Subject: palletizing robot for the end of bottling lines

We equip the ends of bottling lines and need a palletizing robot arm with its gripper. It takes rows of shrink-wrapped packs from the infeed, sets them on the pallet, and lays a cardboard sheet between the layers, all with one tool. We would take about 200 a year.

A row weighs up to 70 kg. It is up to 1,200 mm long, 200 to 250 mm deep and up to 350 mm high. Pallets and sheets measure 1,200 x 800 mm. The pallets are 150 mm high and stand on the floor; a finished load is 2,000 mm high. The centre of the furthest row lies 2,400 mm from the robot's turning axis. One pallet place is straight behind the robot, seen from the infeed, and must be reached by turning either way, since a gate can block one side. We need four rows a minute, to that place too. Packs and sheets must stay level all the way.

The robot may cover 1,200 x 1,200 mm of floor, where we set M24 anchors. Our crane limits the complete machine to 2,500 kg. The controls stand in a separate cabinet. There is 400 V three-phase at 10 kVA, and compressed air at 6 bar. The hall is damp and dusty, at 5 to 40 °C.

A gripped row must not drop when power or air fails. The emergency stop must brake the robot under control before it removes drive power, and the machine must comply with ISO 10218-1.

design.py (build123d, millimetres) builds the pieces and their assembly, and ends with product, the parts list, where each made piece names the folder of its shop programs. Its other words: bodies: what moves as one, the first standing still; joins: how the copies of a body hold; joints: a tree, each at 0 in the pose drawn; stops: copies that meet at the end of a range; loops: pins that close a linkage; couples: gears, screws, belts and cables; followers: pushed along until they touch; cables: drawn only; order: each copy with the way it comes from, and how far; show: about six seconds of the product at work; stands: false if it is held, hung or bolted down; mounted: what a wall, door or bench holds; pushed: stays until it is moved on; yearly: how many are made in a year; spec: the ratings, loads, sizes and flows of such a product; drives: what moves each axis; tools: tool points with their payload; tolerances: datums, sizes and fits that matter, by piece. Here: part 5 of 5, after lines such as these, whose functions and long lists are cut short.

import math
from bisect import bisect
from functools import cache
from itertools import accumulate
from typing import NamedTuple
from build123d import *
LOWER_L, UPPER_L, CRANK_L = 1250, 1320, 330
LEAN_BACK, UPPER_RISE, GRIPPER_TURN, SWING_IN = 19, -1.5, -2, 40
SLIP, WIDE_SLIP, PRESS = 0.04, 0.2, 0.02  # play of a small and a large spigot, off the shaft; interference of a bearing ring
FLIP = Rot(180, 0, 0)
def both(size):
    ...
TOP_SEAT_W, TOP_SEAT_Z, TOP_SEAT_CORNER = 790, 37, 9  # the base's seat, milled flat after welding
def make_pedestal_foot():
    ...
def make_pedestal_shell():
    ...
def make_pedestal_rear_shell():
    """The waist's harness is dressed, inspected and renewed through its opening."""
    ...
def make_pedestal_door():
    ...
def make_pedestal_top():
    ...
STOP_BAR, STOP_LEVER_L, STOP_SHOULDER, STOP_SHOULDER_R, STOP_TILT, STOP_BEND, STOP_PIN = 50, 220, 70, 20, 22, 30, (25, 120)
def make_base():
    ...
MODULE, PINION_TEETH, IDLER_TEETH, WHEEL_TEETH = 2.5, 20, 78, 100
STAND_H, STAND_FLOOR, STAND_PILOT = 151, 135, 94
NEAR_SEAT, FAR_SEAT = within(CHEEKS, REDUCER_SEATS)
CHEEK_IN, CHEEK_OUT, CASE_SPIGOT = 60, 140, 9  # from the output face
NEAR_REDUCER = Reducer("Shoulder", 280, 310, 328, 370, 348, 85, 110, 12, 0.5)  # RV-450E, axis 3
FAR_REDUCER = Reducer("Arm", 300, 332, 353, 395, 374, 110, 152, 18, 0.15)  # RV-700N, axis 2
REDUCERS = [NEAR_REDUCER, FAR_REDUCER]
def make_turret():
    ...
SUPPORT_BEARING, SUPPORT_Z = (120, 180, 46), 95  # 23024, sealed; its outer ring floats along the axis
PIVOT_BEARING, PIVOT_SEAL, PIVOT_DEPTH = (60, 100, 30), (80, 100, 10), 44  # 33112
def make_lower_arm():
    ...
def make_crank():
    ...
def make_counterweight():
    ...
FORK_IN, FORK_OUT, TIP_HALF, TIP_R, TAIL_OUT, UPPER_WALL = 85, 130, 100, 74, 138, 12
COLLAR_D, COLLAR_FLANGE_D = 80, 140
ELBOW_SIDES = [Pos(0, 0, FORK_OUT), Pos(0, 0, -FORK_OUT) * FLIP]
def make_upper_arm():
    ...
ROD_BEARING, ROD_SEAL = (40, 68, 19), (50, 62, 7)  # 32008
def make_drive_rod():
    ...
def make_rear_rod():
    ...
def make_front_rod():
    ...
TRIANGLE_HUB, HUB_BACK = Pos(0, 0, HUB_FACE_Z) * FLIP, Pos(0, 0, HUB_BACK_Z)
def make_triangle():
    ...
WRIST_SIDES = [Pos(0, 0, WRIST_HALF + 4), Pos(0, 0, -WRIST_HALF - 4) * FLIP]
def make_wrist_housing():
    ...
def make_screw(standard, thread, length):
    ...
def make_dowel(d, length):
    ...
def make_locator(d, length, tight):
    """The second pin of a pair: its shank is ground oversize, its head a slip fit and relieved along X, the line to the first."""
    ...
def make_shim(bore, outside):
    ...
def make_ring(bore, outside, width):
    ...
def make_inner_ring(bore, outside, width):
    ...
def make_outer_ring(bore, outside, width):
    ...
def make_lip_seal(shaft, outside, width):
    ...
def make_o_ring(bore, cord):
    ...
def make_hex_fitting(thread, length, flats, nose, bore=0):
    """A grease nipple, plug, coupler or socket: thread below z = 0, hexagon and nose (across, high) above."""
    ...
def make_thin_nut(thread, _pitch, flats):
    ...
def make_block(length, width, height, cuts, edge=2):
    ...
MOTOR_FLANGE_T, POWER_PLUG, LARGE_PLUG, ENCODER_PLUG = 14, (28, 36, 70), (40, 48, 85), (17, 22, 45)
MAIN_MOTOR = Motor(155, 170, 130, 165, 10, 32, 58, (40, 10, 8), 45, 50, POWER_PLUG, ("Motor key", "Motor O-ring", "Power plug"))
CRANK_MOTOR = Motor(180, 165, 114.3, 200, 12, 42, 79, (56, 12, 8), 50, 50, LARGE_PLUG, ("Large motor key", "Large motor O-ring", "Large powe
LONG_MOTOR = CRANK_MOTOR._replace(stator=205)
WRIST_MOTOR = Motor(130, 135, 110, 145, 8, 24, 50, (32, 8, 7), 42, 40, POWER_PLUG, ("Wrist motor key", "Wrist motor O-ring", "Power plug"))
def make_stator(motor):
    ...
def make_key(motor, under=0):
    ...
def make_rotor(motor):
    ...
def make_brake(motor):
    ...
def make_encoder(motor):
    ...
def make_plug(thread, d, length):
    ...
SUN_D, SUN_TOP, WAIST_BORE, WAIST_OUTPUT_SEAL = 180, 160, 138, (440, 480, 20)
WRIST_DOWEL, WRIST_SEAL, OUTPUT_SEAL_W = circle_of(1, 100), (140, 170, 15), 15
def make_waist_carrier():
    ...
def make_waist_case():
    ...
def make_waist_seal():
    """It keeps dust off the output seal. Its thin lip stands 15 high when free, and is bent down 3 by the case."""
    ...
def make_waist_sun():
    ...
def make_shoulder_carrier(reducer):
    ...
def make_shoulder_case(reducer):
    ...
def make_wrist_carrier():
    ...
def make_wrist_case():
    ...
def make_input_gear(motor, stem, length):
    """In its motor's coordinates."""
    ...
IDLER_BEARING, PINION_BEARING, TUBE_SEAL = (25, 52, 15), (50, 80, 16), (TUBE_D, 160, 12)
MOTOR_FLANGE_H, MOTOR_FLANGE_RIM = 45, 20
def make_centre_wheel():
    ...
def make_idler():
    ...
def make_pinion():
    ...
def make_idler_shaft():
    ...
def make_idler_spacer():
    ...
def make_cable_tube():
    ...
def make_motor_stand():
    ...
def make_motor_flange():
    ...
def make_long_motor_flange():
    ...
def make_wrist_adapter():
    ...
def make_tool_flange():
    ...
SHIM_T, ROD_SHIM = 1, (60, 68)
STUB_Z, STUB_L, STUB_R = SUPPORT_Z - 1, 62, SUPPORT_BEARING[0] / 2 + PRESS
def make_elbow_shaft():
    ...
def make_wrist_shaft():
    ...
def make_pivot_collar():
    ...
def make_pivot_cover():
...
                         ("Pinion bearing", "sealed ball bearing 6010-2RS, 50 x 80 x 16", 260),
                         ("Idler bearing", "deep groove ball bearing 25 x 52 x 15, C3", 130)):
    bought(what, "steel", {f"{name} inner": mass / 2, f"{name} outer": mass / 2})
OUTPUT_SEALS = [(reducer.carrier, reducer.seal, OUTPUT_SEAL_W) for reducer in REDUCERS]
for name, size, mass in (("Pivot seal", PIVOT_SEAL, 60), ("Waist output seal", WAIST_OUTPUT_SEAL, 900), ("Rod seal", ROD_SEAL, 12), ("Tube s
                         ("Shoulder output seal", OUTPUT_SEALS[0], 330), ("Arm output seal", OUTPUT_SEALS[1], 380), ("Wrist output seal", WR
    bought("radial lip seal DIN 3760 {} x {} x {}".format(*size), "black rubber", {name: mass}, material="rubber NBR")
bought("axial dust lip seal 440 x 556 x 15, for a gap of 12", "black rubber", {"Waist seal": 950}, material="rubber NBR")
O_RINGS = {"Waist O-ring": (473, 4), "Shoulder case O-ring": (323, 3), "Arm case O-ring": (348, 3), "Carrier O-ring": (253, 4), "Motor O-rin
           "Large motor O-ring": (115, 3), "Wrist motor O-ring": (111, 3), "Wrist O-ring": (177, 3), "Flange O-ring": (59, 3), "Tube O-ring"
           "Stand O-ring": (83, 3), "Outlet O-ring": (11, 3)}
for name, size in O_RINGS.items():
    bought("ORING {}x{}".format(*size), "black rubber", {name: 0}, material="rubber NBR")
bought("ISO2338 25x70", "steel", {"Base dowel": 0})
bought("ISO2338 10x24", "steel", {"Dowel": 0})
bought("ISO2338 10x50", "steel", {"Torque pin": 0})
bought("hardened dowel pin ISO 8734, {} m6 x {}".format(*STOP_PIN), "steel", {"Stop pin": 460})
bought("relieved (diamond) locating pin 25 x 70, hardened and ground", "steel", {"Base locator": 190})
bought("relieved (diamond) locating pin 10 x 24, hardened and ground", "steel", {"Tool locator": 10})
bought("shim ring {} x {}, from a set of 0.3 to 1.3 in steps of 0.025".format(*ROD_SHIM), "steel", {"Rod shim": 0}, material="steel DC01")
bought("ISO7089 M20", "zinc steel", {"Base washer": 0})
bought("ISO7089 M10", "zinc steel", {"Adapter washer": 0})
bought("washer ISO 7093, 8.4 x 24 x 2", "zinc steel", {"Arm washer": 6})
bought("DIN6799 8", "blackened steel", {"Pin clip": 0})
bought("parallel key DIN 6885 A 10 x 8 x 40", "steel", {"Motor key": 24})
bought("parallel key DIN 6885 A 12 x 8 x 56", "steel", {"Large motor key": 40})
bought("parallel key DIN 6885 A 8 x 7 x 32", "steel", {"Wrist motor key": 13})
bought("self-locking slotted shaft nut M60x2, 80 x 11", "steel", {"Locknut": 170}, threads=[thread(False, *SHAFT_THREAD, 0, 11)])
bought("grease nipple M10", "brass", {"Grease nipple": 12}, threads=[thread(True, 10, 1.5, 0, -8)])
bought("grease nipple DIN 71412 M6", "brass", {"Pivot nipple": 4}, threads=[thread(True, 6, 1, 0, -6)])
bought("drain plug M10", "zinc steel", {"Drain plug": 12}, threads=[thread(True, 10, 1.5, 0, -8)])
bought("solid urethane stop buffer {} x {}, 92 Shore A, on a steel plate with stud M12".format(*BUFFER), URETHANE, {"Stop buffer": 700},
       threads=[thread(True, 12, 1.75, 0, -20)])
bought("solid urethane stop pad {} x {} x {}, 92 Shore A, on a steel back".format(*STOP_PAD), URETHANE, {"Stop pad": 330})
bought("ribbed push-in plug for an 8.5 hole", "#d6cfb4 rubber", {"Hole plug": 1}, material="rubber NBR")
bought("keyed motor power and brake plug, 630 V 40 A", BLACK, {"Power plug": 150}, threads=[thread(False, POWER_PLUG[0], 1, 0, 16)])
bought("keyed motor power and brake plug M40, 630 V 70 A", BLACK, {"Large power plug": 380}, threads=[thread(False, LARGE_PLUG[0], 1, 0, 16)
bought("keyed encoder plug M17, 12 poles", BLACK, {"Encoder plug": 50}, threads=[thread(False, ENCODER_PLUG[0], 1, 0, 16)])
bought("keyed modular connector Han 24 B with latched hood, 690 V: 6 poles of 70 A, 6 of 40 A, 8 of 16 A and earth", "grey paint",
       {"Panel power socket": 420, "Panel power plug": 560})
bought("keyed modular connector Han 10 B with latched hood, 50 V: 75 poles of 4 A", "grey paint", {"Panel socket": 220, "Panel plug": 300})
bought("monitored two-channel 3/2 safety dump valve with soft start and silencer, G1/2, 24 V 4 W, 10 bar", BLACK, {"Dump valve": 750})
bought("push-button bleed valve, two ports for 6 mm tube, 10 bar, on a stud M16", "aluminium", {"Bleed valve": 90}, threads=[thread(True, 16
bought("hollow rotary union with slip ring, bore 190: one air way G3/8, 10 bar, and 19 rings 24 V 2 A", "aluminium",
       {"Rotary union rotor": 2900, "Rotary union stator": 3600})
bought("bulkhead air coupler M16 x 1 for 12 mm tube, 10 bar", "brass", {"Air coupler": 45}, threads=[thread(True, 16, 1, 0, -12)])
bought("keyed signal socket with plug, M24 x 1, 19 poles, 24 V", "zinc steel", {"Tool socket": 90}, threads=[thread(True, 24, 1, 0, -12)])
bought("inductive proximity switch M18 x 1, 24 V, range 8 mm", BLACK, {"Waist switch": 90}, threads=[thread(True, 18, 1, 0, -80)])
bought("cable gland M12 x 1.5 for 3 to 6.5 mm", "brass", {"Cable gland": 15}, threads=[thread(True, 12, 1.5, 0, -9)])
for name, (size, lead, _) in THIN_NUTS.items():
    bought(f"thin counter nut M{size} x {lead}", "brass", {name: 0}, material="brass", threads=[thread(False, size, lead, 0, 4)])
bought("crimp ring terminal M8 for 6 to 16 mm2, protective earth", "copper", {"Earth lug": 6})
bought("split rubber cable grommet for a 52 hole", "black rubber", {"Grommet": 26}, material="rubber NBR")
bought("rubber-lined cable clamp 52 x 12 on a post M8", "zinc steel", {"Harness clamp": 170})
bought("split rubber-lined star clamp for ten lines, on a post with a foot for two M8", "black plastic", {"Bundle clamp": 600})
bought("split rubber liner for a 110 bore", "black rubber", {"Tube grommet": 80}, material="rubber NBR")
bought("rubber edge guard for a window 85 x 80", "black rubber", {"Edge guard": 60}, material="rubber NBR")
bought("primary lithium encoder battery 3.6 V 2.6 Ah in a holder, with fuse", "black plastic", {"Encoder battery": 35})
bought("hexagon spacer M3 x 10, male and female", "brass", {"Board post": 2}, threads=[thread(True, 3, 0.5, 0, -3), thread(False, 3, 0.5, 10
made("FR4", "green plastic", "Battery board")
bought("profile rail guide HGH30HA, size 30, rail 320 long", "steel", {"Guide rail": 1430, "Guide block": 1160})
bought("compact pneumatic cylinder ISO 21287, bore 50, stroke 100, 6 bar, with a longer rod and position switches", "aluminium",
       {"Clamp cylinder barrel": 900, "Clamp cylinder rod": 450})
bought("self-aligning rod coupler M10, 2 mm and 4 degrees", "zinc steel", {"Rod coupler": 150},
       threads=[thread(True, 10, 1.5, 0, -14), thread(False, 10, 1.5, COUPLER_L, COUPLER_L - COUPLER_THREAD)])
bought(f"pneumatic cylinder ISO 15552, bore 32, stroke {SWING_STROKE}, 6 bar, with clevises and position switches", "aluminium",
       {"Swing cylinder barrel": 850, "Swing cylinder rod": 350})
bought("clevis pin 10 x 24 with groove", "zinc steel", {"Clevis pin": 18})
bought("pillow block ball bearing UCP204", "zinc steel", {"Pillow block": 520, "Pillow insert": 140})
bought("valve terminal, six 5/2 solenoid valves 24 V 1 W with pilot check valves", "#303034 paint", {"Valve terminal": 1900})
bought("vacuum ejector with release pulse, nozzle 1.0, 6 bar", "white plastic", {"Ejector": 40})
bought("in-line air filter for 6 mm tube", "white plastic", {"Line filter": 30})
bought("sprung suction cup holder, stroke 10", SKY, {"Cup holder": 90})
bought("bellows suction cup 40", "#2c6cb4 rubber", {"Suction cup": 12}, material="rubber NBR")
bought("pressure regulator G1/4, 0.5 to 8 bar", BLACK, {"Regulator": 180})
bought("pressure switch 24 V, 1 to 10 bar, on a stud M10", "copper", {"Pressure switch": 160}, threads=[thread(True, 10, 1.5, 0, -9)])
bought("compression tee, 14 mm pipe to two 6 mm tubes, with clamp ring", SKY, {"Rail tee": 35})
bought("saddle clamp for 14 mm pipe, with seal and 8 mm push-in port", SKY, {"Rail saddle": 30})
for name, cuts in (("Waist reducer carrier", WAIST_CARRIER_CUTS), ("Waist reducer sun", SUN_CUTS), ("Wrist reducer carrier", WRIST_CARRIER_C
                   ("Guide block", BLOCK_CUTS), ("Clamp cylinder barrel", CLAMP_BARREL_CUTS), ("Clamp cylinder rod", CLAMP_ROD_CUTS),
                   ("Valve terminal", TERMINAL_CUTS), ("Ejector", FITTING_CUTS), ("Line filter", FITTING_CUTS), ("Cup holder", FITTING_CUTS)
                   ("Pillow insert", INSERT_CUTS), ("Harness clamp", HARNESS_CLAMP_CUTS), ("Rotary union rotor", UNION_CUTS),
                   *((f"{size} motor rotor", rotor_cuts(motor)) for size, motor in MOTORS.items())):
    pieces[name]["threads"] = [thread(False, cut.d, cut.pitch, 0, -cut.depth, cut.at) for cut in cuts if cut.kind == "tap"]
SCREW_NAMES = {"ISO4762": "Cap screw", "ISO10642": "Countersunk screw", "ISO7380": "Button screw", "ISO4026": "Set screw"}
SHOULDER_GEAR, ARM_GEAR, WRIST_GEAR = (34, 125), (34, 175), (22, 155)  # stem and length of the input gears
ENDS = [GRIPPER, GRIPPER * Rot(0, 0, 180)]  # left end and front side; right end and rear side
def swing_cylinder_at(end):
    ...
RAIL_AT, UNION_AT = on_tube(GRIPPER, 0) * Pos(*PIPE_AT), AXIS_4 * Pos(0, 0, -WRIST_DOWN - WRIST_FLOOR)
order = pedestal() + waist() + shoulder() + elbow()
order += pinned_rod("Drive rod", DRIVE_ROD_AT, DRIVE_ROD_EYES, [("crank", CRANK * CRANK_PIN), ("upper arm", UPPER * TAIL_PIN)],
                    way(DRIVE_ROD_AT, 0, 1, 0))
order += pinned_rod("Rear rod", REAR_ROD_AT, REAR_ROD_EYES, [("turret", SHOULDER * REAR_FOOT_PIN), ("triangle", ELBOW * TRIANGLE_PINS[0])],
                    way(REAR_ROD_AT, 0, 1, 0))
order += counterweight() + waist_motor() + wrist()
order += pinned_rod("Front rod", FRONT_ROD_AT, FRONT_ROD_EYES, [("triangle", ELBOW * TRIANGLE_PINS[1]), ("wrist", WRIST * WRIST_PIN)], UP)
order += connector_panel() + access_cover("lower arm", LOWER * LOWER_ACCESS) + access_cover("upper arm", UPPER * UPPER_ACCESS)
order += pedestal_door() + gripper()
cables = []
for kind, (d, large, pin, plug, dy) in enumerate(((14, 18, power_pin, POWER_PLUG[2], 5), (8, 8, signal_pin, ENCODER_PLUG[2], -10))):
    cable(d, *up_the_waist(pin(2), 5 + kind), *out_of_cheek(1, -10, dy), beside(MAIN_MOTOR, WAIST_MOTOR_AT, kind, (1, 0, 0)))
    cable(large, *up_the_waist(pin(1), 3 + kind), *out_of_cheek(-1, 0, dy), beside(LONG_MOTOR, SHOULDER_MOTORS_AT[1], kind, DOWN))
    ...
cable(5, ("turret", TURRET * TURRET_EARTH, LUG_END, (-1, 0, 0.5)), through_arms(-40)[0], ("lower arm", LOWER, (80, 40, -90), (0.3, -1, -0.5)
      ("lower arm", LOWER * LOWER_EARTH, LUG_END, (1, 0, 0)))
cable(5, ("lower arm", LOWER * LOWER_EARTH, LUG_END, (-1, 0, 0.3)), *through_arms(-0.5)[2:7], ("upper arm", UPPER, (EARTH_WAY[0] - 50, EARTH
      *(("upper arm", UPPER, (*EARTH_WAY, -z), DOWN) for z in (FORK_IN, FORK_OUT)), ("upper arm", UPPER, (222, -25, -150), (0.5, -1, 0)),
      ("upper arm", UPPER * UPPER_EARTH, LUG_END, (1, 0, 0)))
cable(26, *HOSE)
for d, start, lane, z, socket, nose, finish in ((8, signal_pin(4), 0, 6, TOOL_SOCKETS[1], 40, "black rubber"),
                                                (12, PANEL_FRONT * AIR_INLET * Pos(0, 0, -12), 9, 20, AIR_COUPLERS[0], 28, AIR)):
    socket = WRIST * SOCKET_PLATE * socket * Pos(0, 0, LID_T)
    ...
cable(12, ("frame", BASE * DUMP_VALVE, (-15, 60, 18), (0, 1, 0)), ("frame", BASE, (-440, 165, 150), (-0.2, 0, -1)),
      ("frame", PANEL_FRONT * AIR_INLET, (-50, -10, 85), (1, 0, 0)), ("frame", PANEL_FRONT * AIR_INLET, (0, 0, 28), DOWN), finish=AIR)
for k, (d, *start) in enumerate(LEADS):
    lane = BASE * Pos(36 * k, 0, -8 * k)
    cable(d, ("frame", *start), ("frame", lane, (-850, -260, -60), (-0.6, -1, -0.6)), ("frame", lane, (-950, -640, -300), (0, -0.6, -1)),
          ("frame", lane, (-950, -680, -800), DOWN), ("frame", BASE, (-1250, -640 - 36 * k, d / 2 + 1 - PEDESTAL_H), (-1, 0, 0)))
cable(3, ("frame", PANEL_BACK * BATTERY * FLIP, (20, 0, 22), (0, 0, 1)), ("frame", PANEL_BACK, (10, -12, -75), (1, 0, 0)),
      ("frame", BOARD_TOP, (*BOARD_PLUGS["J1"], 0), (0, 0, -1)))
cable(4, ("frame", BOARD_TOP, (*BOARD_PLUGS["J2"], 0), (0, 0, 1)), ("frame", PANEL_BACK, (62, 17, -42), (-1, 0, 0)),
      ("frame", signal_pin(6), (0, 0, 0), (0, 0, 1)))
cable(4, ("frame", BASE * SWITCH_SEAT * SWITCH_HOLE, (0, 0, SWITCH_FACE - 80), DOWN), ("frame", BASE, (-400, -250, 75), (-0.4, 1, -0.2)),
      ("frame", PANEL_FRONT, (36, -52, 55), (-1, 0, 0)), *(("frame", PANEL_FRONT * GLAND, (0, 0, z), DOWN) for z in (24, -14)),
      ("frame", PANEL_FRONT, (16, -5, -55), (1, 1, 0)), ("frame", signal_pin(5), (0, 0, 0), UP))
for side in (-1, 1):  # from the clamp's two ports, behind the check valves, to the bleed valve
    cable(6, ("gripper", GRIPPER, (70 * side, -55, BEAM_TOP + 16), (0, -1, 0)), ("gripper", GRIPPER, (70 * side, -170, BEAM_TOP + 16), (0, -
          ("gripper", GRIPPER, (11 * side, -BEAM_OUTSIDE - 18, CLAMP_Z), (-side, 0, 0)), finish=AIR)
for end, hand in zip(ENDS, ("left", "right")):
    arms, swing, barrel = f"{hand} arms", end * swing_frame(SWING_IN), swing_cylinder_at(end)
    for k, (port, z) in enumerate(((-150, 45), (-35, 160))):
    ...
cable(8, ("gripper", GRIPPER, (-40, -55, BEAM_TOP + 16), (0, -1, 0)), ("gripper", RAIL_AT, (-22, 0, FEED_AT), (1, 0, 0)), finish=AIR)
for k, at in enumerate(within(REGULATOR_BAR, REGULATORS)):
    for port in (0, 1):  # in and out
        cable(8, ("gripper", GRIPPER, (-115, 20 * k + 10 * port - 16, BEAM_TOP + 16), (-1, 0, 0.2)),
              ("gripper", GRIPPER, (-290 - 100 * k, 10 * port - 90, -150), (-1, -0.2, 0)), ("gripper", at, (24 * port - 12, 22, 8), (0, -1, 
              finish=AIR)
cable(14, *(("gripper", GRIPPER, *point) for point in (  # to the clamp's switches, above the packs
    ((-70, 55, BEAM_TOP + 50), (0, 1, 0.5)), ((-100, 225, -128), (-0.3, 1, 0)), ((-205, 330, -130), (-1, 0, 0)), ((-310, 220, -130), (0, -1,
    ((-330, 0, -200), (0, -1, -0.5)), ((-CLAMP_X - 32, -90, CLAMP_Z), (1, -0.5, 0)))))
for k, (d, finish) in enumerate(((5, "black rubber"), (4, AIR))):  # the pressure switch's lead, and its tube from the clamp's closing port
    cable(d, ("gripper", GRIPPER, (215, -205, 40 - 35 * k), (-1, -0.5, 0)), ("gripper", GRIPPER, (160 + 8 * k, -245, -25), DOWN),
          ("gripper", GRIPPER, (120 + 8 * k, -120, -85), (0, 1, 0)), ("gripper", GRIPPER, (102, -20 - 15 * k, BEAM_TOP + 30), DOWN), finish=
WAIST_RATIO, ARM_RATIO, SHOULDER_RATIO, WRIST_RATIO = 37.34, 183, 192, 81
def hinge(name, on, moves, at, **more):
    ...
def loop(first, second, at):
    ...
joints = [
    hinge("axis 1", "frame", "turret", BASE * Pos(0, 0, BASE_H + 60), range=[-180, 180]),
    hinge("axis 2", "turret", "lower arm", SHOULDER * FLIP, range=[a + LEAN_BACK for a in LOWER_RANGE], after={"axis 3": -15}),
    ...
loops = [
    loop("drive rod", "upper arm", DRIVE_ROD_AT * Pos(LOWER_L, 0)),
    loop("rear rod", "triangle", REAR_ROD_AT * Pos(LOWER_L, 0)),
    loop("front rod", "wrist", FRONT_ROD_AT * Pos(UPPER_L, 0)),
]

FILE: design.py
couples = [
    {"follows": "centre wheel", "drive": "axis 1", "ratio": -WAIST_RATIO, "between": ["Waist reducer sun-1", "Waist reducer carrier-1"],
     "unit": True},
    {"follows": "idler", "drive": "centre wheel", "ratio": -WHEEL_TEETH / IDLER_TEETH, "between": ["Idler-1", "Centre wheel-1"]},
    {"follows": "rotor 1", "drive": "idler", "ratio": -IDLER_TEETH / PINION_TEETH, "between": ["Pinion-1", "Idler-1"]},
    {"follows": "rotor 2", "drive": "axis 2", "ratio": ARM_RATIO, "between": ["Arm input gear-1", "Arm reducer carrier-1"], "unit": True},
    {"follows": "rotor 3", "drive": "axis 3", "ratio": SHOULDER_RATIO, "between": ["Shoulder input gear-1", "Shoulder reducer carrier-1"],
     "unit": True},
    {"follows": "rotor 4", "drive": "axis 4", "ratio": WRIST_RATIO, "between": ["Wrist input gear-1", "Wrist reducer carrier-1"], "unit": True},
]
# Weight and payload ask 6,750 N m of axis 2 at most: its motor gives 48 x 183 x 0.8 = 7,000, and its brake 13,200.
# They ask 3,750 of axis 3: its motor gives 35 x 192 x 0.8 = 5,400, of which the reducer bears 4,410, and its brake 9,600.
drives = [
    {"joint": "axis 1", "by": ["Main motor stator-1", "Main motor rotor-1"], "rated": 3200, "peak": 9000, "speed": 95, "brake": True},
    {"joint": "axis 2", "by": ["Long motor stator-1", "Long motor rotor-1"], "rated": 7000, "peak": 17400, "speed": 90, "brake": True},
    {"joint": "axis 3", "by": ["Crank motor stator-1", "Crank motor rotor-1"], "rated": 4410, "peak": 11000, "speed": 90, "brake": True},
    {"joint": "axis 4", "by": ["Wrist motor stator-1", "Wrist motor rotor-1"], "rated": 480, "peak": 1400, "speed": 190, "brake": True},
    {"joint": "jaw", "by": ["Clamp cylinder barrel-1", "Clamp cylinder rod-1"], "rated": 2300, "peak": 2350, "speed": 250},
]
stops = [{"joint": "jaw", "at": at, "between": ["Clamp cylinder rod-1", "Clamp cylinder barrel-1"]} for at in (0, JAW_STROKE)]
stops += [{"joint": "stop lever", "at": at, "between": ["Stop lever-1", "Base-1"]} for at in (0, 2 * STOP_TILT)]
for number, (end, hand) in enumerate(zip(ENDS, ("left", "right")), 1):
    cylinder, parts = swing_cylinder_at(end), [f"Swing cylinder barrel-{number}", f"Swing cylinder rod-{number}"]
    joints += [hinge(f"{hand} swing", "gripper", f"{hand} arms", end * swing_frame(SWING_IN)),
               hinge(f"{hand} clevis", "gripper", f"{hand} barrel", cylinder * Rot(90, 0, 0)),
               {**hinge(f"{hand} cylinder", f"{hand} barrel", f"{hand} piston", cylinder * Pos(0, 0, 150) * FLIP, range=[-SWING_UP, SWING_DOWN]),
                "type": "slide"}]
    loops.append(loop(f"{hand} piston", f"{hand} arms", end * swing_frame(SWING_IN) * Pos(*LEVER_EYE)))
    drives.append({"joint": f"{hand} cylinder", "by": parts, "rated": 410, "peak": 480, "speed": 180})
    stops += [{"joint": f"{hand} cylinder", "at": at, "between": parts} for at in (-SWING_UP, SWING_DOWN)]

show = [
    {"move": {"axis 2": 42, "axis 3": -62, "jaw": JAW_STROKE, "left cylinder": -SWING_UP, "right cylinder": -SWING_UP}, "seconds": 1.2},
    {"move": {"jaw": 0}, "seconds": 0.5},
    {"move": {"axis 2": 30, "axis 3": -25}, "seconds": 0.7},
    {"move": {"axis 1": 85, "axis 2": 76, "axis 3": -55, "axis 4": -85}, "seconds": 1.5},
    {"move": {"jaw": JAW_STROKE}, "seconds": 0.5},
    {"move": {"axis 2": 55, "axis 3": -25, "left cylinder": SWING_DOWN, "right cylinder": SWING_DOWN}, "seconds": 0.8},
    {"move": dict.fromkeys(("axis 1", "axis 2", "axis 3", "axis 4", "jaw", "left cylinder", "right cylinder"), 0), "seconds": 1.5},
]


def placed(piece, shape):
    return [Compound.cast(shape.wrapped.Moved(at.wrapped)) for at in places[piece]]


def placed_screws(standard, d, length):
    return placed(f"{SCREW_NAMES[standard]} M{d}x{length}, thread lock", make_screw(standard, d, length))


if __name__ == "__main__":
    assembly = Compound(children=[
        *placed("Pedestal foot", make_pedestal_foot()),  # Pedestal foot
        *placed("Pedestal shell", make_pedestal_shell()),  # Pedestal shell
        *placed("Pedestal rear shell", make_pedestal_rear_shell()),  # Pedestal rear shell
        *placed("Pedestal door", make_pedestal_door()),  # Pedestal door
        *placed("Pedestal top", make_pedestal_top()),  # Pedestal top
        *placed("Base dowel", make_dowel(25, 70)),  # Base dowel
        *placed("Base locator", make_locator(25, 70, 0.06)),  # Base locator
        *placed("Idler", make_idler()),  # Idler
        *placed("Idler bearing inner", make_inner_ring(*IDLER_BEARING)),  # Idler bearing inner
        *placed("Idler bearing outer", make_outer_ring(*IDLER_BEARING)),  # Idler bearing outer
        *placed("Idler spacer", make_idler_spacer()),  # Idler spacer
        *placed("Waist reducer carrier", make_waist_carrier()),  # Waist reducer carrier
        *placed("Waist reducer case", make_waist_case()),  # Waist reducer case
        *placed("Waist reducer sun", make_waist_sun()),  # Waist reducer sun
        *placed("Waist O-ring", make_o_ring(*O_RINGS["Waist O-ring"])),  # Waist O-ring
        *placed("Centre wheel", make_centre_wheel()),  # Centre wheel
        *placed("Base", make_base()),  # Base
        *placed("Earth lug", make_earth_lug()),  # Earth lug
        *placed("Switch bracket", make_switch_bracket()),  # Switch bracket
        *placed("Cable tube", make_cable_tube()),  # Cable tube
        *placed("Tube O-ring", make_o_ring(*O_RINGS["Tube O-ring"])),  # Tube O-ring
        *placed("Dowel", make_dowel(10, 24)),  # Dowel
        *placed("Turret", make_turret()),  # Turret
        *placed("Tube seal", make_lip_seal(*TUBE_SEAL)),  # Tube seal
        *placed("Idler shaft", make_idler_shaft()),  # Idler shaft
        *placed("Waist seal", make_waist_seal()),  # Waist seal
        *placed("Waist output seal", make_lip_seal(*WAIST_OUTPUT_SEAL)),  # Waist output seal
        *placed("Drain plug", make_hex_fitting(10, 8, 13, (10, 1))),  # Drain plug
        *placed("Grease nipple", make_hex_fitting(10, 8, 13, (6.5, 9))),  # Grease nipple
        *placed("Waist switch", make_waist_switch()),  # Waist switch
        *placed("Switch nut", make_thin_nut(*THIN_NUTS["Switch nut"])),  # Switch nut
        *placed("Base washer", make_ring(21, 37, 3)),  # Base washer
        *placed("Zero strip", make_zero_strip()),  # Zero strip
        *placed("Waist dog", make_waist_dog()),  # Waist dog
        *placed("Stop buffer", make_buffer()),  # Stop buffer
        *placed("Stop pad", make_stop_pad()),  # Stop pad
        *placed("Striker", make_striker()),  # Striker
        *placed("Stop lever", make_stop_lever()),  # Stop lever
        *placed("Stop pin", make_dowel(STOP_PIN[0] + PRESS, STOP_PIN[1])),  # Stop pin
        *placed("Dump valve", make_dump_valve()),  # Dump valve
        *placed("Outlet O-ring", make_o_ring(*O_RINGS["Outlet O-ring"])),  # Outlet O-ring
        *placed("Tube grommet", make_ring(*TUBE_GROMMET)),  # Tube grommet
        *placed("Bundle clamp", make_bundle_clamp()),  # Bundle clamp
        *placed("Edge guard", make_edge_guard()),  # Edge guard
        *placed("Hole plug", make_hole_plug()),  # Hole plug
        *placed("Pivot nipple", make_hex_fitting(6, 6, 7, (6.5, 7))),  # Pivot nipple
        *placed("Crank", make_crank()),  # Crank
        *placed("Crank stub", make_crank_stub()),  # Crank stub
        *placed("Lower arm", make_lower_arm()),  # Lower arm
        *placed("Support bearing inner", make_inner_ring(*SUPPORT_BEARING)),  # Support bearing inner
        *placed("Support bearing outer", make_outer_ring(*SUPPORT_BEARING)),  # Support bearing outer

        *placed("Pivot bearing inner", make_inner_ring(*PIVOT_BEARING)),  # Pivot bearing inner
        *placed("Pivot bearing outer", make_outer_ring(*PIVOT_BEARING)),  # Pivot bearing outer
        *placed("Pivot seal", make_lip_seal(*PIVOT_SEAL)),  # Pivot seal
        *placed("Elbow spacer", make_elbow_spacer()),  # Elbow spacer
        *placed("Shoulder reducer carrier", make_shoulder_carrier(NEAR_REDUCER)),  # Shoulder reducer carrier
        *placed("Shoulder reducer case", make_shoulder_case(NEAR_REDUCER)),  # Shoulder reducer case
        *placed("Motor flange", make_motor_flange()),  # Motor flange
        *placed("Flange O-ring", make_o_ring(*O_RINGS["Flange O-ring"])),  # Flange O-ring
        *placed("Shoulder output seal", make_lip_seal(*OUTPUT_SEALS[0])),  # Shoulder output seal
        *placed("Shoulder case O-ring", make_o_ring(*O_RINGS["Shoulder case O-ring"])),  # Shoulder case O-ring
        *placed("Carrier O-ring", make_o_ring(*O_RINGS["Carrier O-ring"])),  # Carrier O-ring
        *placed("Arm reducer carrier", make_shoulder_carrier(FAR_REDUCER)),  # Arm reducer carrier
        *placed("Arm reducer case", make_shoulder_case(FAR_REDUCER)),  # Arm reducer case
        *placed("Arm input gear", make_input_gear(LONG_MOTOR, *ARM_GEAR)),  # Arm input gear
        *placed("Arm output seal", make_lip_seal(*OUTPUT_SEALS[1])),  # Arm output seal
        *placed("Arm case O-ring", make_o_ring(*O_RINGS["Arm case O-ring"])),  # Arm case O-ring
        *placed("Long motor flange", make_long_motor_flange()),  # Long motor flange
        *placed("Crank motor stator", make_stator(CRANK_MOTOR)),  # Crank motor stator
        *placed("Crank motor rotor", make_rotor(CRANK_MOTOR)),  # Crank motor rotor
        *placed("Crank motor brake", make_brake(CRANK_MOTOR)),  # Crank motor brake
        *placed("Crank motor encoder", make_encoder(CRANK_MOTOR)),  # Crank motor encoder
        *placed("Large motor key", make_key(CRANK_MOTOR)),  # Large motor key
        *placed("Large motor O-ring", make_o_ring(*O_RINGS["Large motor O-ring"])),  # Large motor O-ring
        *placed("Large power plug", make_plug(*LARGE_PLUG)),  # Large power plug
        *placed("Main motor stator", make_stator(MAIN_MOTOR)),  # Main motor stator
        *placed("Main motor rotor", make_rotor(MAIN_MOTOR)),  # Main motor rotor
        *placed("Main motor brake", make_brake(MAIN_MOTOR)),  # Main motor brake
        *placed("Main motor encoder", make_encoder(MAIN_MOTOR)),  # Main motor encoder
        *placed("Motor key", make_key(MAIN_MOTOR)),  # Motor key
        *placed("Shoulder input gear", make_input_gear(CRANK_MOTOR, *SHOULDER_GEAR)),  # Shoulder input gear
        *placed("Motor O-ring", make_o_ring(*O_RINGS["Motor O-ring"])),  # Motor O-ring
        *placed("Power plug", make_plug(*POWER_PLUG)),  # Power plug
        *placed("Encoder plug", make_plug(*ENCODER_PLUG)),  # Encoder plug
        *placed("Long motor stator", make_stator(LONG_MOTOR)),  # Long motor stator
        *placed("Long motor rotor", make_rotor(LONG_MOTOR)),  # Long motor rotor
        *placed("Long motor brake", make_brake(LONG_MOTOR)),  # Long motor brake
        *placed("Long motor encoder", make_encoder(LONG_MOTOR)),  # Long motor encoder
        *placed("Grommet", make_ring(*GROMMET)),  # Grommet
        *placed("Triangle", make_triangle()),  # Triangle
        *placed("Cone spacer", make_cone_spacer()),  # Cone spacer
        *placed("Upper arm", make_upper_arm()),  # Upper arm
        *placed("Pivot collar", make_pivot_collar()),  # Pivot collar
        *placed("Pivot bush", make_pivot_bush()),  # Pivot bush
        *placed("Hub spacer", make_hub_spacer()),  # Hub spacer
        *placed("Elbow shaft", make_elbow_shaft()),  # Elbow shaft
        *placed("Locknut", make_locknut()),  # Locknut
        *placed("Pivot cover", make_pivot_cover()),  # Pivot cover
        *placed("Hub cap", make_hub_cap()),  # Hub cap
        *placed("Drive rod", make_drive_rod()),  # Drive rod
        *placed("Rod seal", make_lip_seal(*ROD_SEAL)),  # Rod seal
        *placed("Rod bearing inner", make_inner_ring(*ROD_BEARING)),  # Rod bearing inner
        *placed("Rod bearing outer", make_outer_ring(*ROD_BEARING)),  # Rod bearing outer
        *placed("Rod pin", make_rod_pin()),  # Rod pin
        *placed("Keeper", make_keeper()),  # Keeper
        *placed("Rod shim", make_shim(*ROD_SHIM)),  # Rod shim
        *placed("Rod cap", make_rod_cap()),  # Rod cap
        *placed("Tail pin", make_tail_pin()),  # Tail pin
        *placed("Tail bush", make_tail_bush()),  # Tail bush
        *placed("Seal cap", make_seal_cap()),  # Seal cap
        *placed("Rear rod", make_rear_rod()),  # Rear rod
        *placed("Counterweight", make_counterweight()),  # Counterweight
        *placed("Pinion", make_pinion()),  # Pinion
        *placed("Pinion bearing inner", make_inner_ring(*PINION_BEARING)),  # Pinion bearing inner
        *placed("Pinion bearing outer", make_outer_ring(*PINION_BEARING)),  # Pinion bearing outer
        *placed("Stand O-ring", make_o_ring(*O_RINGS["Stand O-ring"])),  # Stand O-ring
        *placed("Motor stand", make_motor_stand()),  # Motor stand
        *placed("Wrist motor stator", make_stator(WRIST_MOTOR)),  # Wrist motor stator
        *placed("Wrist motor rotor", make_rotor(WRIST_MOTOR)),  # Wrist motor rotor
        *placed("Wrist motor brake", make_brake(WRIST_MOTOR)),  # Wrist motor brake
        *placed("Wrist motor encoder", make_encoder(WRIST_MOTOR)),  # Wrist motor encoder
        *placed("Wrist motor key", make_key(WRIST_MOTOR)),  # Wrist motor key
        *placed("Wrist input gear", make_input_gear(WRIST_MOTOR, *WRIST_GEAR)),  # Wrist input gear
        *placed("Wrist reducer case", make_wrist_case()),  # Wrist reducer case
        *placed("Wrist reducer carrier", make_wrist_carrier()),  # Wrist reducer carrier
        *placed("Socket plate", make_socket_plate()),  # Socket plate
        *placed("Tool socket", make_hex_fitting(24, 12, 30, (27, 34))),  # Tool socket
        *placed("Socket nut", make_thin_nut(*THIN_NUTS["Socket nut"])),  # Socket nut
        *placed("Air coupler", make_hex_fitting(16, 12, 22, (19, 22), 9)),  # Air coupler
        *placed("Coupler nut", make_thin_nut(*THIN_NUTS["Coupler nut"])),  # Coupler nut
        *placed("Wrist housing", make_wrist_housing()),  # Wrist housing
        *placed("Wrist adapter", make_wrist_adapter()),  # Wrist adapter
        *placed("Wrist O-ring", make_o_ring(*O_RINGS["Wrist O-ring"])),  # Wrist O-ring
        *placed("Wrist output seal", make_lip_seal(*WRIST_SEAL)),  # Wrist output seal
        *placed("Adapter washer", make_ring(10.5, 20, 2)),  # Adapter washer
        *placed("Torque pin", make_dowel(10, 50)),  # Torque pin
        *placed("Wrist motor O-ring", make_o_ring(*O_RINGS["Wrist motor O-ring"])),  # Wrist motor O-ring
        *placed("Tool flange", make_tool_flange()),  # Tool flange
        *placed("Tool locator", make_locator(10, 24, 0.04)),  # Tool locator
        *placed("Wrist spacer", make_wrist_spacer()),  # Wrist spacer
        *placed("Wrist shaft", make_wrist_shaft()),  # Wrist shaft
        *placed("Front rod", make_front_rod()),  # Front rod
        *placed("Connector panel", make_connector_panel()),  # Connector panel
        *placed("Board post", make_board_post()),  # Board post
        *placed("Battery board", make_battery_board()),  # Battery board
        *placed("Encoder battery", make_battery()),  # Encoder battery
        *placed("Cable gland", make_hex_fitting(12, 9, 15, (14, 14), 4.2)),  # Cable gland
        *placed("Gland nut", make_thin_nut(*THIN_NUTS["Gland nut"])),  # Gland nut
        *placed("Panel socket", make_panel_socket(SOCKET_SPANS[1])),  # Panel socket
        *placed("Panel gasket", make_panel_gasket()),  # Panel gasket
        *placed("Panel plug", make_panel_plug(SOCKET_SPANS[1])),  # Panel plug
        *placed("Panel power socket", make_panel_socket(SOCKET_SPANS[0])),  # Panel power socket
        *placed("Panel power plug", make_panel_plug(SOCKET_SPANS[0])),  # Panel power plug
        *placed("Access cover", make_access_cover()),  # Access cover
        *placed("Harness clamp", make_harness_clamp()),  # Harness clamp
        *placed("Head plate", make_head_plate()),  # Head plate
        *placed("Frame web", make_frame_web()),  # Frame web
        *placed("Cylinder lug", make_cylinder_lug()),  # Cylinder lug
        *placed("Regulator bar", make_regulator_bar()),  # Regulator bar
        *placed("Cover lug", make_cover_lug()),  # Cover lug
        *placed("Frame tube", make_frame_tube()),  # Frame tube
        *placed("Beam lug", make_beam_lug()),  # Beam lug
        *placed("Rail saddle", make_rail_saddle()),  # Rail saddle
        *placed("Air rail", make_air_rail()),  # Air rail
        *placed("Tube end plate", make_tube_end_plate()),  # Tube end plate
        *placed("Rail tee", make_rail_tee()),  # Rail tee
        *placed("Regulator", make_regulator()),  # Regulator
        *placed("Front beam", make_front_beam()),  # Front beam
        *placed("Clamp cylinder barrel", make_clamp_barrel()),  # Clamp cylinder barrel
        *placed("Clamp cylinder rod", make_clamp_rod()),  # Clamp cylinder rod
        *placed("Rod coupler", make_rod_coupler()),  # Rod coupler
        *placed("Bleed valve", make_hex_fitting(16, 18, 24, (22, 24))),  # Bleed valve
        *placed("Lug shim", make_lug_shim()),  # Lug shim
        *placed("Jaw angle", make_jaw_angle()),  # Jaw angle
        *placed("End rail", make_end_rail()),  # End rail
        *placed("Rear beam", make_rear_beam()),  # Rear beam
        *placed("Guide bridge", make_guide_bridge()),  # Guide bridge
        *placed("Guide rail", make_guide_rail()),  # Guide rail
        *placed("Guide block", make_guide_block()),  # Guide block
        *placed("Jaw riser", make_jaw_riser()),  # Jaw riser
        *placed("Valve deck", make_valve_deck()),  # Valve deck
        *placed("Valve terminal", make_valve_terminal()),  # Valve terminal
        *placed("Jaw beam", make_jaw_beam()),  # Jaw beam
        *placed("Jaw plate", make_jaw_plate()),  # Jaw plate
        *placed("Jaw rib", make_jaw_rib()),  # Jaw rib
        *placed("Jaw pad", make_jaw_pad()),  # Jaw pad
        *placed("Swing lever", make_swing_lever()),  # Swing lever
        *placed("Swing shaft", make_swing_shaft()),  # Swing shaft
        *placed("Tie rod", make_tie_rod()),  # Tie rod
        *placed("Pillow block", make_pillow_block()),  # Pillow block
        *placed("Pillow insert", make_pillow_insert()),  # Pillow insert
        *placed("Swing arm", make_swing_arm()),  # Swing arm
        *placed("Arm channel", make_arm_channel()),  # Arm channel
        *placed("Ejector", make_ejector()),  # Ejector
        *placed("Cup holder", make_cup_holder()),  # Cup holder
        *placed("Line filter", make_block(50, 18, 18, FITTING_CUTS)),  # Line filter
        *placed("Suction cup", make_suction_cup()),  # Suction cup
        *placed("Arm washer", make_ring(8.4, 24, 2)),  # Arm washer
        *placed("Swing cylinder barrel", make_swing_barrel()),  # Swing cylinder barrel
        *placed("Swing cylinder rod", make_swing_rod()),  # Swing cylinder rod
        *placed("Clevis pin", make_clevis_pin()),  # Clevis pin
        *placed("Pin clip", make_e_clip()),  # Pin clip
        *placed("Valve cover", make_valve_cover()),  # Valve cover
        *placed("Pressure switch", make_hex_fitting(10, 9, 36, (34, 80))),  # Pressure switch
        *placed("Tool adapter", make_tool_adapter()),  # Tool adapter
        *placed("Hose guard", make_hose_guard()),  # Hose guard
        *placed("Rotary union rotor", make_union_rotor()),  # Rotary union rotor
        *placed("Rotary union stator", make_union_stator()),  # Rotary union stator
        *placed_screws("ISO10642", 6, 20),  # Countersunk screw M6x20, thread lock
        *placed_screws("ISO10642", 8, 25),  # Countersunk screw M8x25, thread lock
        *placed_screws("ISO10642", 8, 35),  # Countersunk screw M8x35, thread lock
        *placed_screws("ISO10642", 10, 25),  # Countersunk screw M10x25, thread lock
        *placed_screws("ISO4026", 6, 6),  # Set screw M6x6, thread lock
        *placed_screws("ISO4762", 3, 6),  # Cap screw M3x6, thread lock
        *placed_screws("ISO4762", 4, 8),  # Cap screw M4x8, thread lock
        *placed_screws("ISO4762", 4, 20),  # Cap screw M4x20, thread lock
        *placed_screws("ISO4762", 6, 12),  # Cap screw M6x12, thread lock
        *placed_screws("ISO4762", 6, 16),  # Cap screw M6x16, thread lock
        *placed_screws("ISO4762", 6, 30),  # Cap screw M6x30, thread lock
        *placed_screws("ISO4762", 6, 50),  # Cap screw M6x50, thread lock
        *placed_screws("ISO4762", 8, 12),  # Cap screw M8x12, thread lock
        *placed_screws("ISO4762", 8, 20),  # Cap screw M8x20, thread lock
        *placed_screws("ISO4762", 8, 30),  # Cap screw M8x30, thread lock
        *placed_screws("ISO4762", 8, 40),  # Cap screw M8x40, thread lock
        *placed_screws("ISO4762", 8, 120),  # Cap screw M8x120, thread lock
        *placed_screws("ISO4762", 10, 30),  # Cap screw M10x30, thread lock
        *placed_screws("ISO4762", 10, 40),  # Cap screw M10x40, thread lock
        *placed_screws("ISO4762", 10, 55),  # Cap screw M10x55, thread lock
        *placed_screws("ISO4762", 10, 70),  # Cap screw M10x70, thread lock
        *placed_screws("ISO4762", 10, 80),  # Cap screw M10x80, thread lock
        *placed_screws("ISO4762", 10, 100),  # Cap screw M10x100, thread lock
        *placed_screws("ISO4762", 10, 150),  # Cap screw M10x150, thread lock
        *placed_screws("ISO4762", 12, 30),  # Cap screw M12x30, thread lock
        *placed_screws("ISO4762", 12, 50),  # Cap screw M12x50, thread lock
        *placed_screws("ISO4762", 12, 65),  # Cap screw M12x65, thread lock
        *placed_screws("ISO4762", 12, 90),  # Cap screw M12x90, thread lock
        *placed_screws("ISO4762", 12, 120),  # Cap screw M12x120, thread lock
        *placed_screws("ISO4762", 16, 55),  # Cap screw M16x55, thread lock
        *placed_screws("ISO4762", 16, 130),  # Cap screw M16x130, thread lock
        *placed_screws("ISO4762", 16, 160),  # Cap screw M16x160, thread lock
        *placed_screws("ISO4762", 20, 60),  # Cap screw M20x60, thread lock
        *placed_screws("ISO4762", 20, 80),  # Cap screw M20x80, thread lock
        *placed_screws("ISO7380", 4, 10),  # Button screw M4x10, thread lock
        *placed_screws("ISO7380", 6, 10),  # Button screw M6x10, thread lock
        *placed_screws("ISO7380", 8, 16),  # Button screw M8x16, thread lock
        *placed_screws("ISO7380", 8, 25),  # Button screw M8x25, thread lock
    ])

product = {
    "name": "Four-axis palletizing robot arm with a gripper for rows and layer sheets",
    "yearly": 200,
    "pieces": pieces,
    "bodies": bodies,
    "joins": joins,
    "joints": joints,
    "loops": loops,
    "couples": couples,
    "stops": stops,
    "followers": [{"joint": "stop lever", "between": ["Stop lever-1", "Striker-1"], "pushed": True}],
    "drives": drives,
    "tools": [{"on": "Jaw plate-11", "at": spot(GRIPPER, 0, JAW_YS[1] + JAW_BEAM_SIZE[1] / 2, -600), "payload_kg": 70}],
    "cables": cables,
    "order": order,
    "show": show,
    "stands": False,
    "mounted": ["Pedestal foot-1"],
    "spec": {"grams": 1_943_000, "volts": 400, "watts": 10_000,
             "flows": [{"of": "air", "bar": 6, "in": spot(RAIL_AT, -20, 0, FEED_AT), "out": spot(RAIL_AT, 13, 0, end),
                        "bore": 4} for end in both(PIPE[2] / 2 + 15)]},

    # Where two bores lie in line, the second set-up takes its zero by probing the first bore and its face.
    "tolerances": {
        "Turret": {"datums": [spot(FAR_SEAT, FAR_REDUCER.pcd / 2, 0, FAR_REDUCER.ledge), spot(FAR_SEAT, FAR_REDUCER.case / 2, 0, CHEEK_IN + 12)],
                   "features": [{"at": spot(FAR_SEAT, 0, 0, CHEEK_IN + 12), "size": "JS9"},
                                {"at": spot(NEAR_SEAT, 0, 0, CHEEK_IN + 12), "size": "H10", "position": 0.2},
                                *({"at": spot(side, reducer.pcd / 2, 0, reducer.ledge), "place": 0.05}
                                  for side, reducer in zip((NEAR_SEAT, FAR_SEAT), REDUCERS))]},
        # Both bores of a motor flange are ground in one chucking, K6 and JS6; with the case's h7 and the motor's h6 the input gear runs within 0.05 of the axis.
        **{name: {"datums": [[reducer.pcd / 2, 0, 0], [reducer.case / 2, 0, 5]],
                  "features": [{"at": [0, 0, 5], "size": [-0.029, 0.007]}, {"at": [0, 0, MOTOR_FLANGE_H - 10], "size": "JS6", "position": 0.02}]}
           for name, reducer in zip(("Motor flange", "Long motor flange"), REDUCERS)},
        # The collar's face and bore locate the upper arm; the play of bush, collar and shaft takes up what the bush's bore is out of line.
        "Upper arm": {"datums": [spot(ELBOW_SIDES[1], 0, COLLAR_D / 2 + 10, 0), spot(ELBOW_SIDES[1], COLLAR_D / 2, 0, -20)],
                      "features": [{"at": spot(ELBOW_SIDES[1], 0, 0, -20), "size": "H7"},
                                   {"at": spot(ELBOW_SIDES[0], 0, 0, -20), "size": "H7", "position": 0.125},
                                   *({"at": [UPPER_L, 0, z], "size": "JS6"} for z in both(TIP_HALF - 30))]},
        "Triangle": {"features": [{"at": spot(side, 0, 0, -25), "size": "JS6"} for side in (TRIANGLE_HUB, HUB_BACK)]},
        "Wrist housing": {"features": [{"at": spot(side, 0, 0, -20), "size": "H7", "position": 0.04} for side in WRIST_SIDES]},
        "Pedestal top": {"features": [{"at": [340, 340, TOP_SEAT_Z], "place": 0.1}]},
        "Lower arm": {"features": [{"at": [0, 0, SUPPORT_Z + 14], "size": "H8"}]},
        "Crank": {"features": [{"at": [0, 0, STUB_Z + STUB_L - 3], "size": "H7"}]},
        "Crank stub": {"features": [{"at": [69.98, 0, STUB_L - 3], "size": "h7"}]},
        "Motor stand": {"features": [{"at": [(STAND_PILOT - SLIP) / 2, 0, -2], "size": "h7"}]},
    },
}
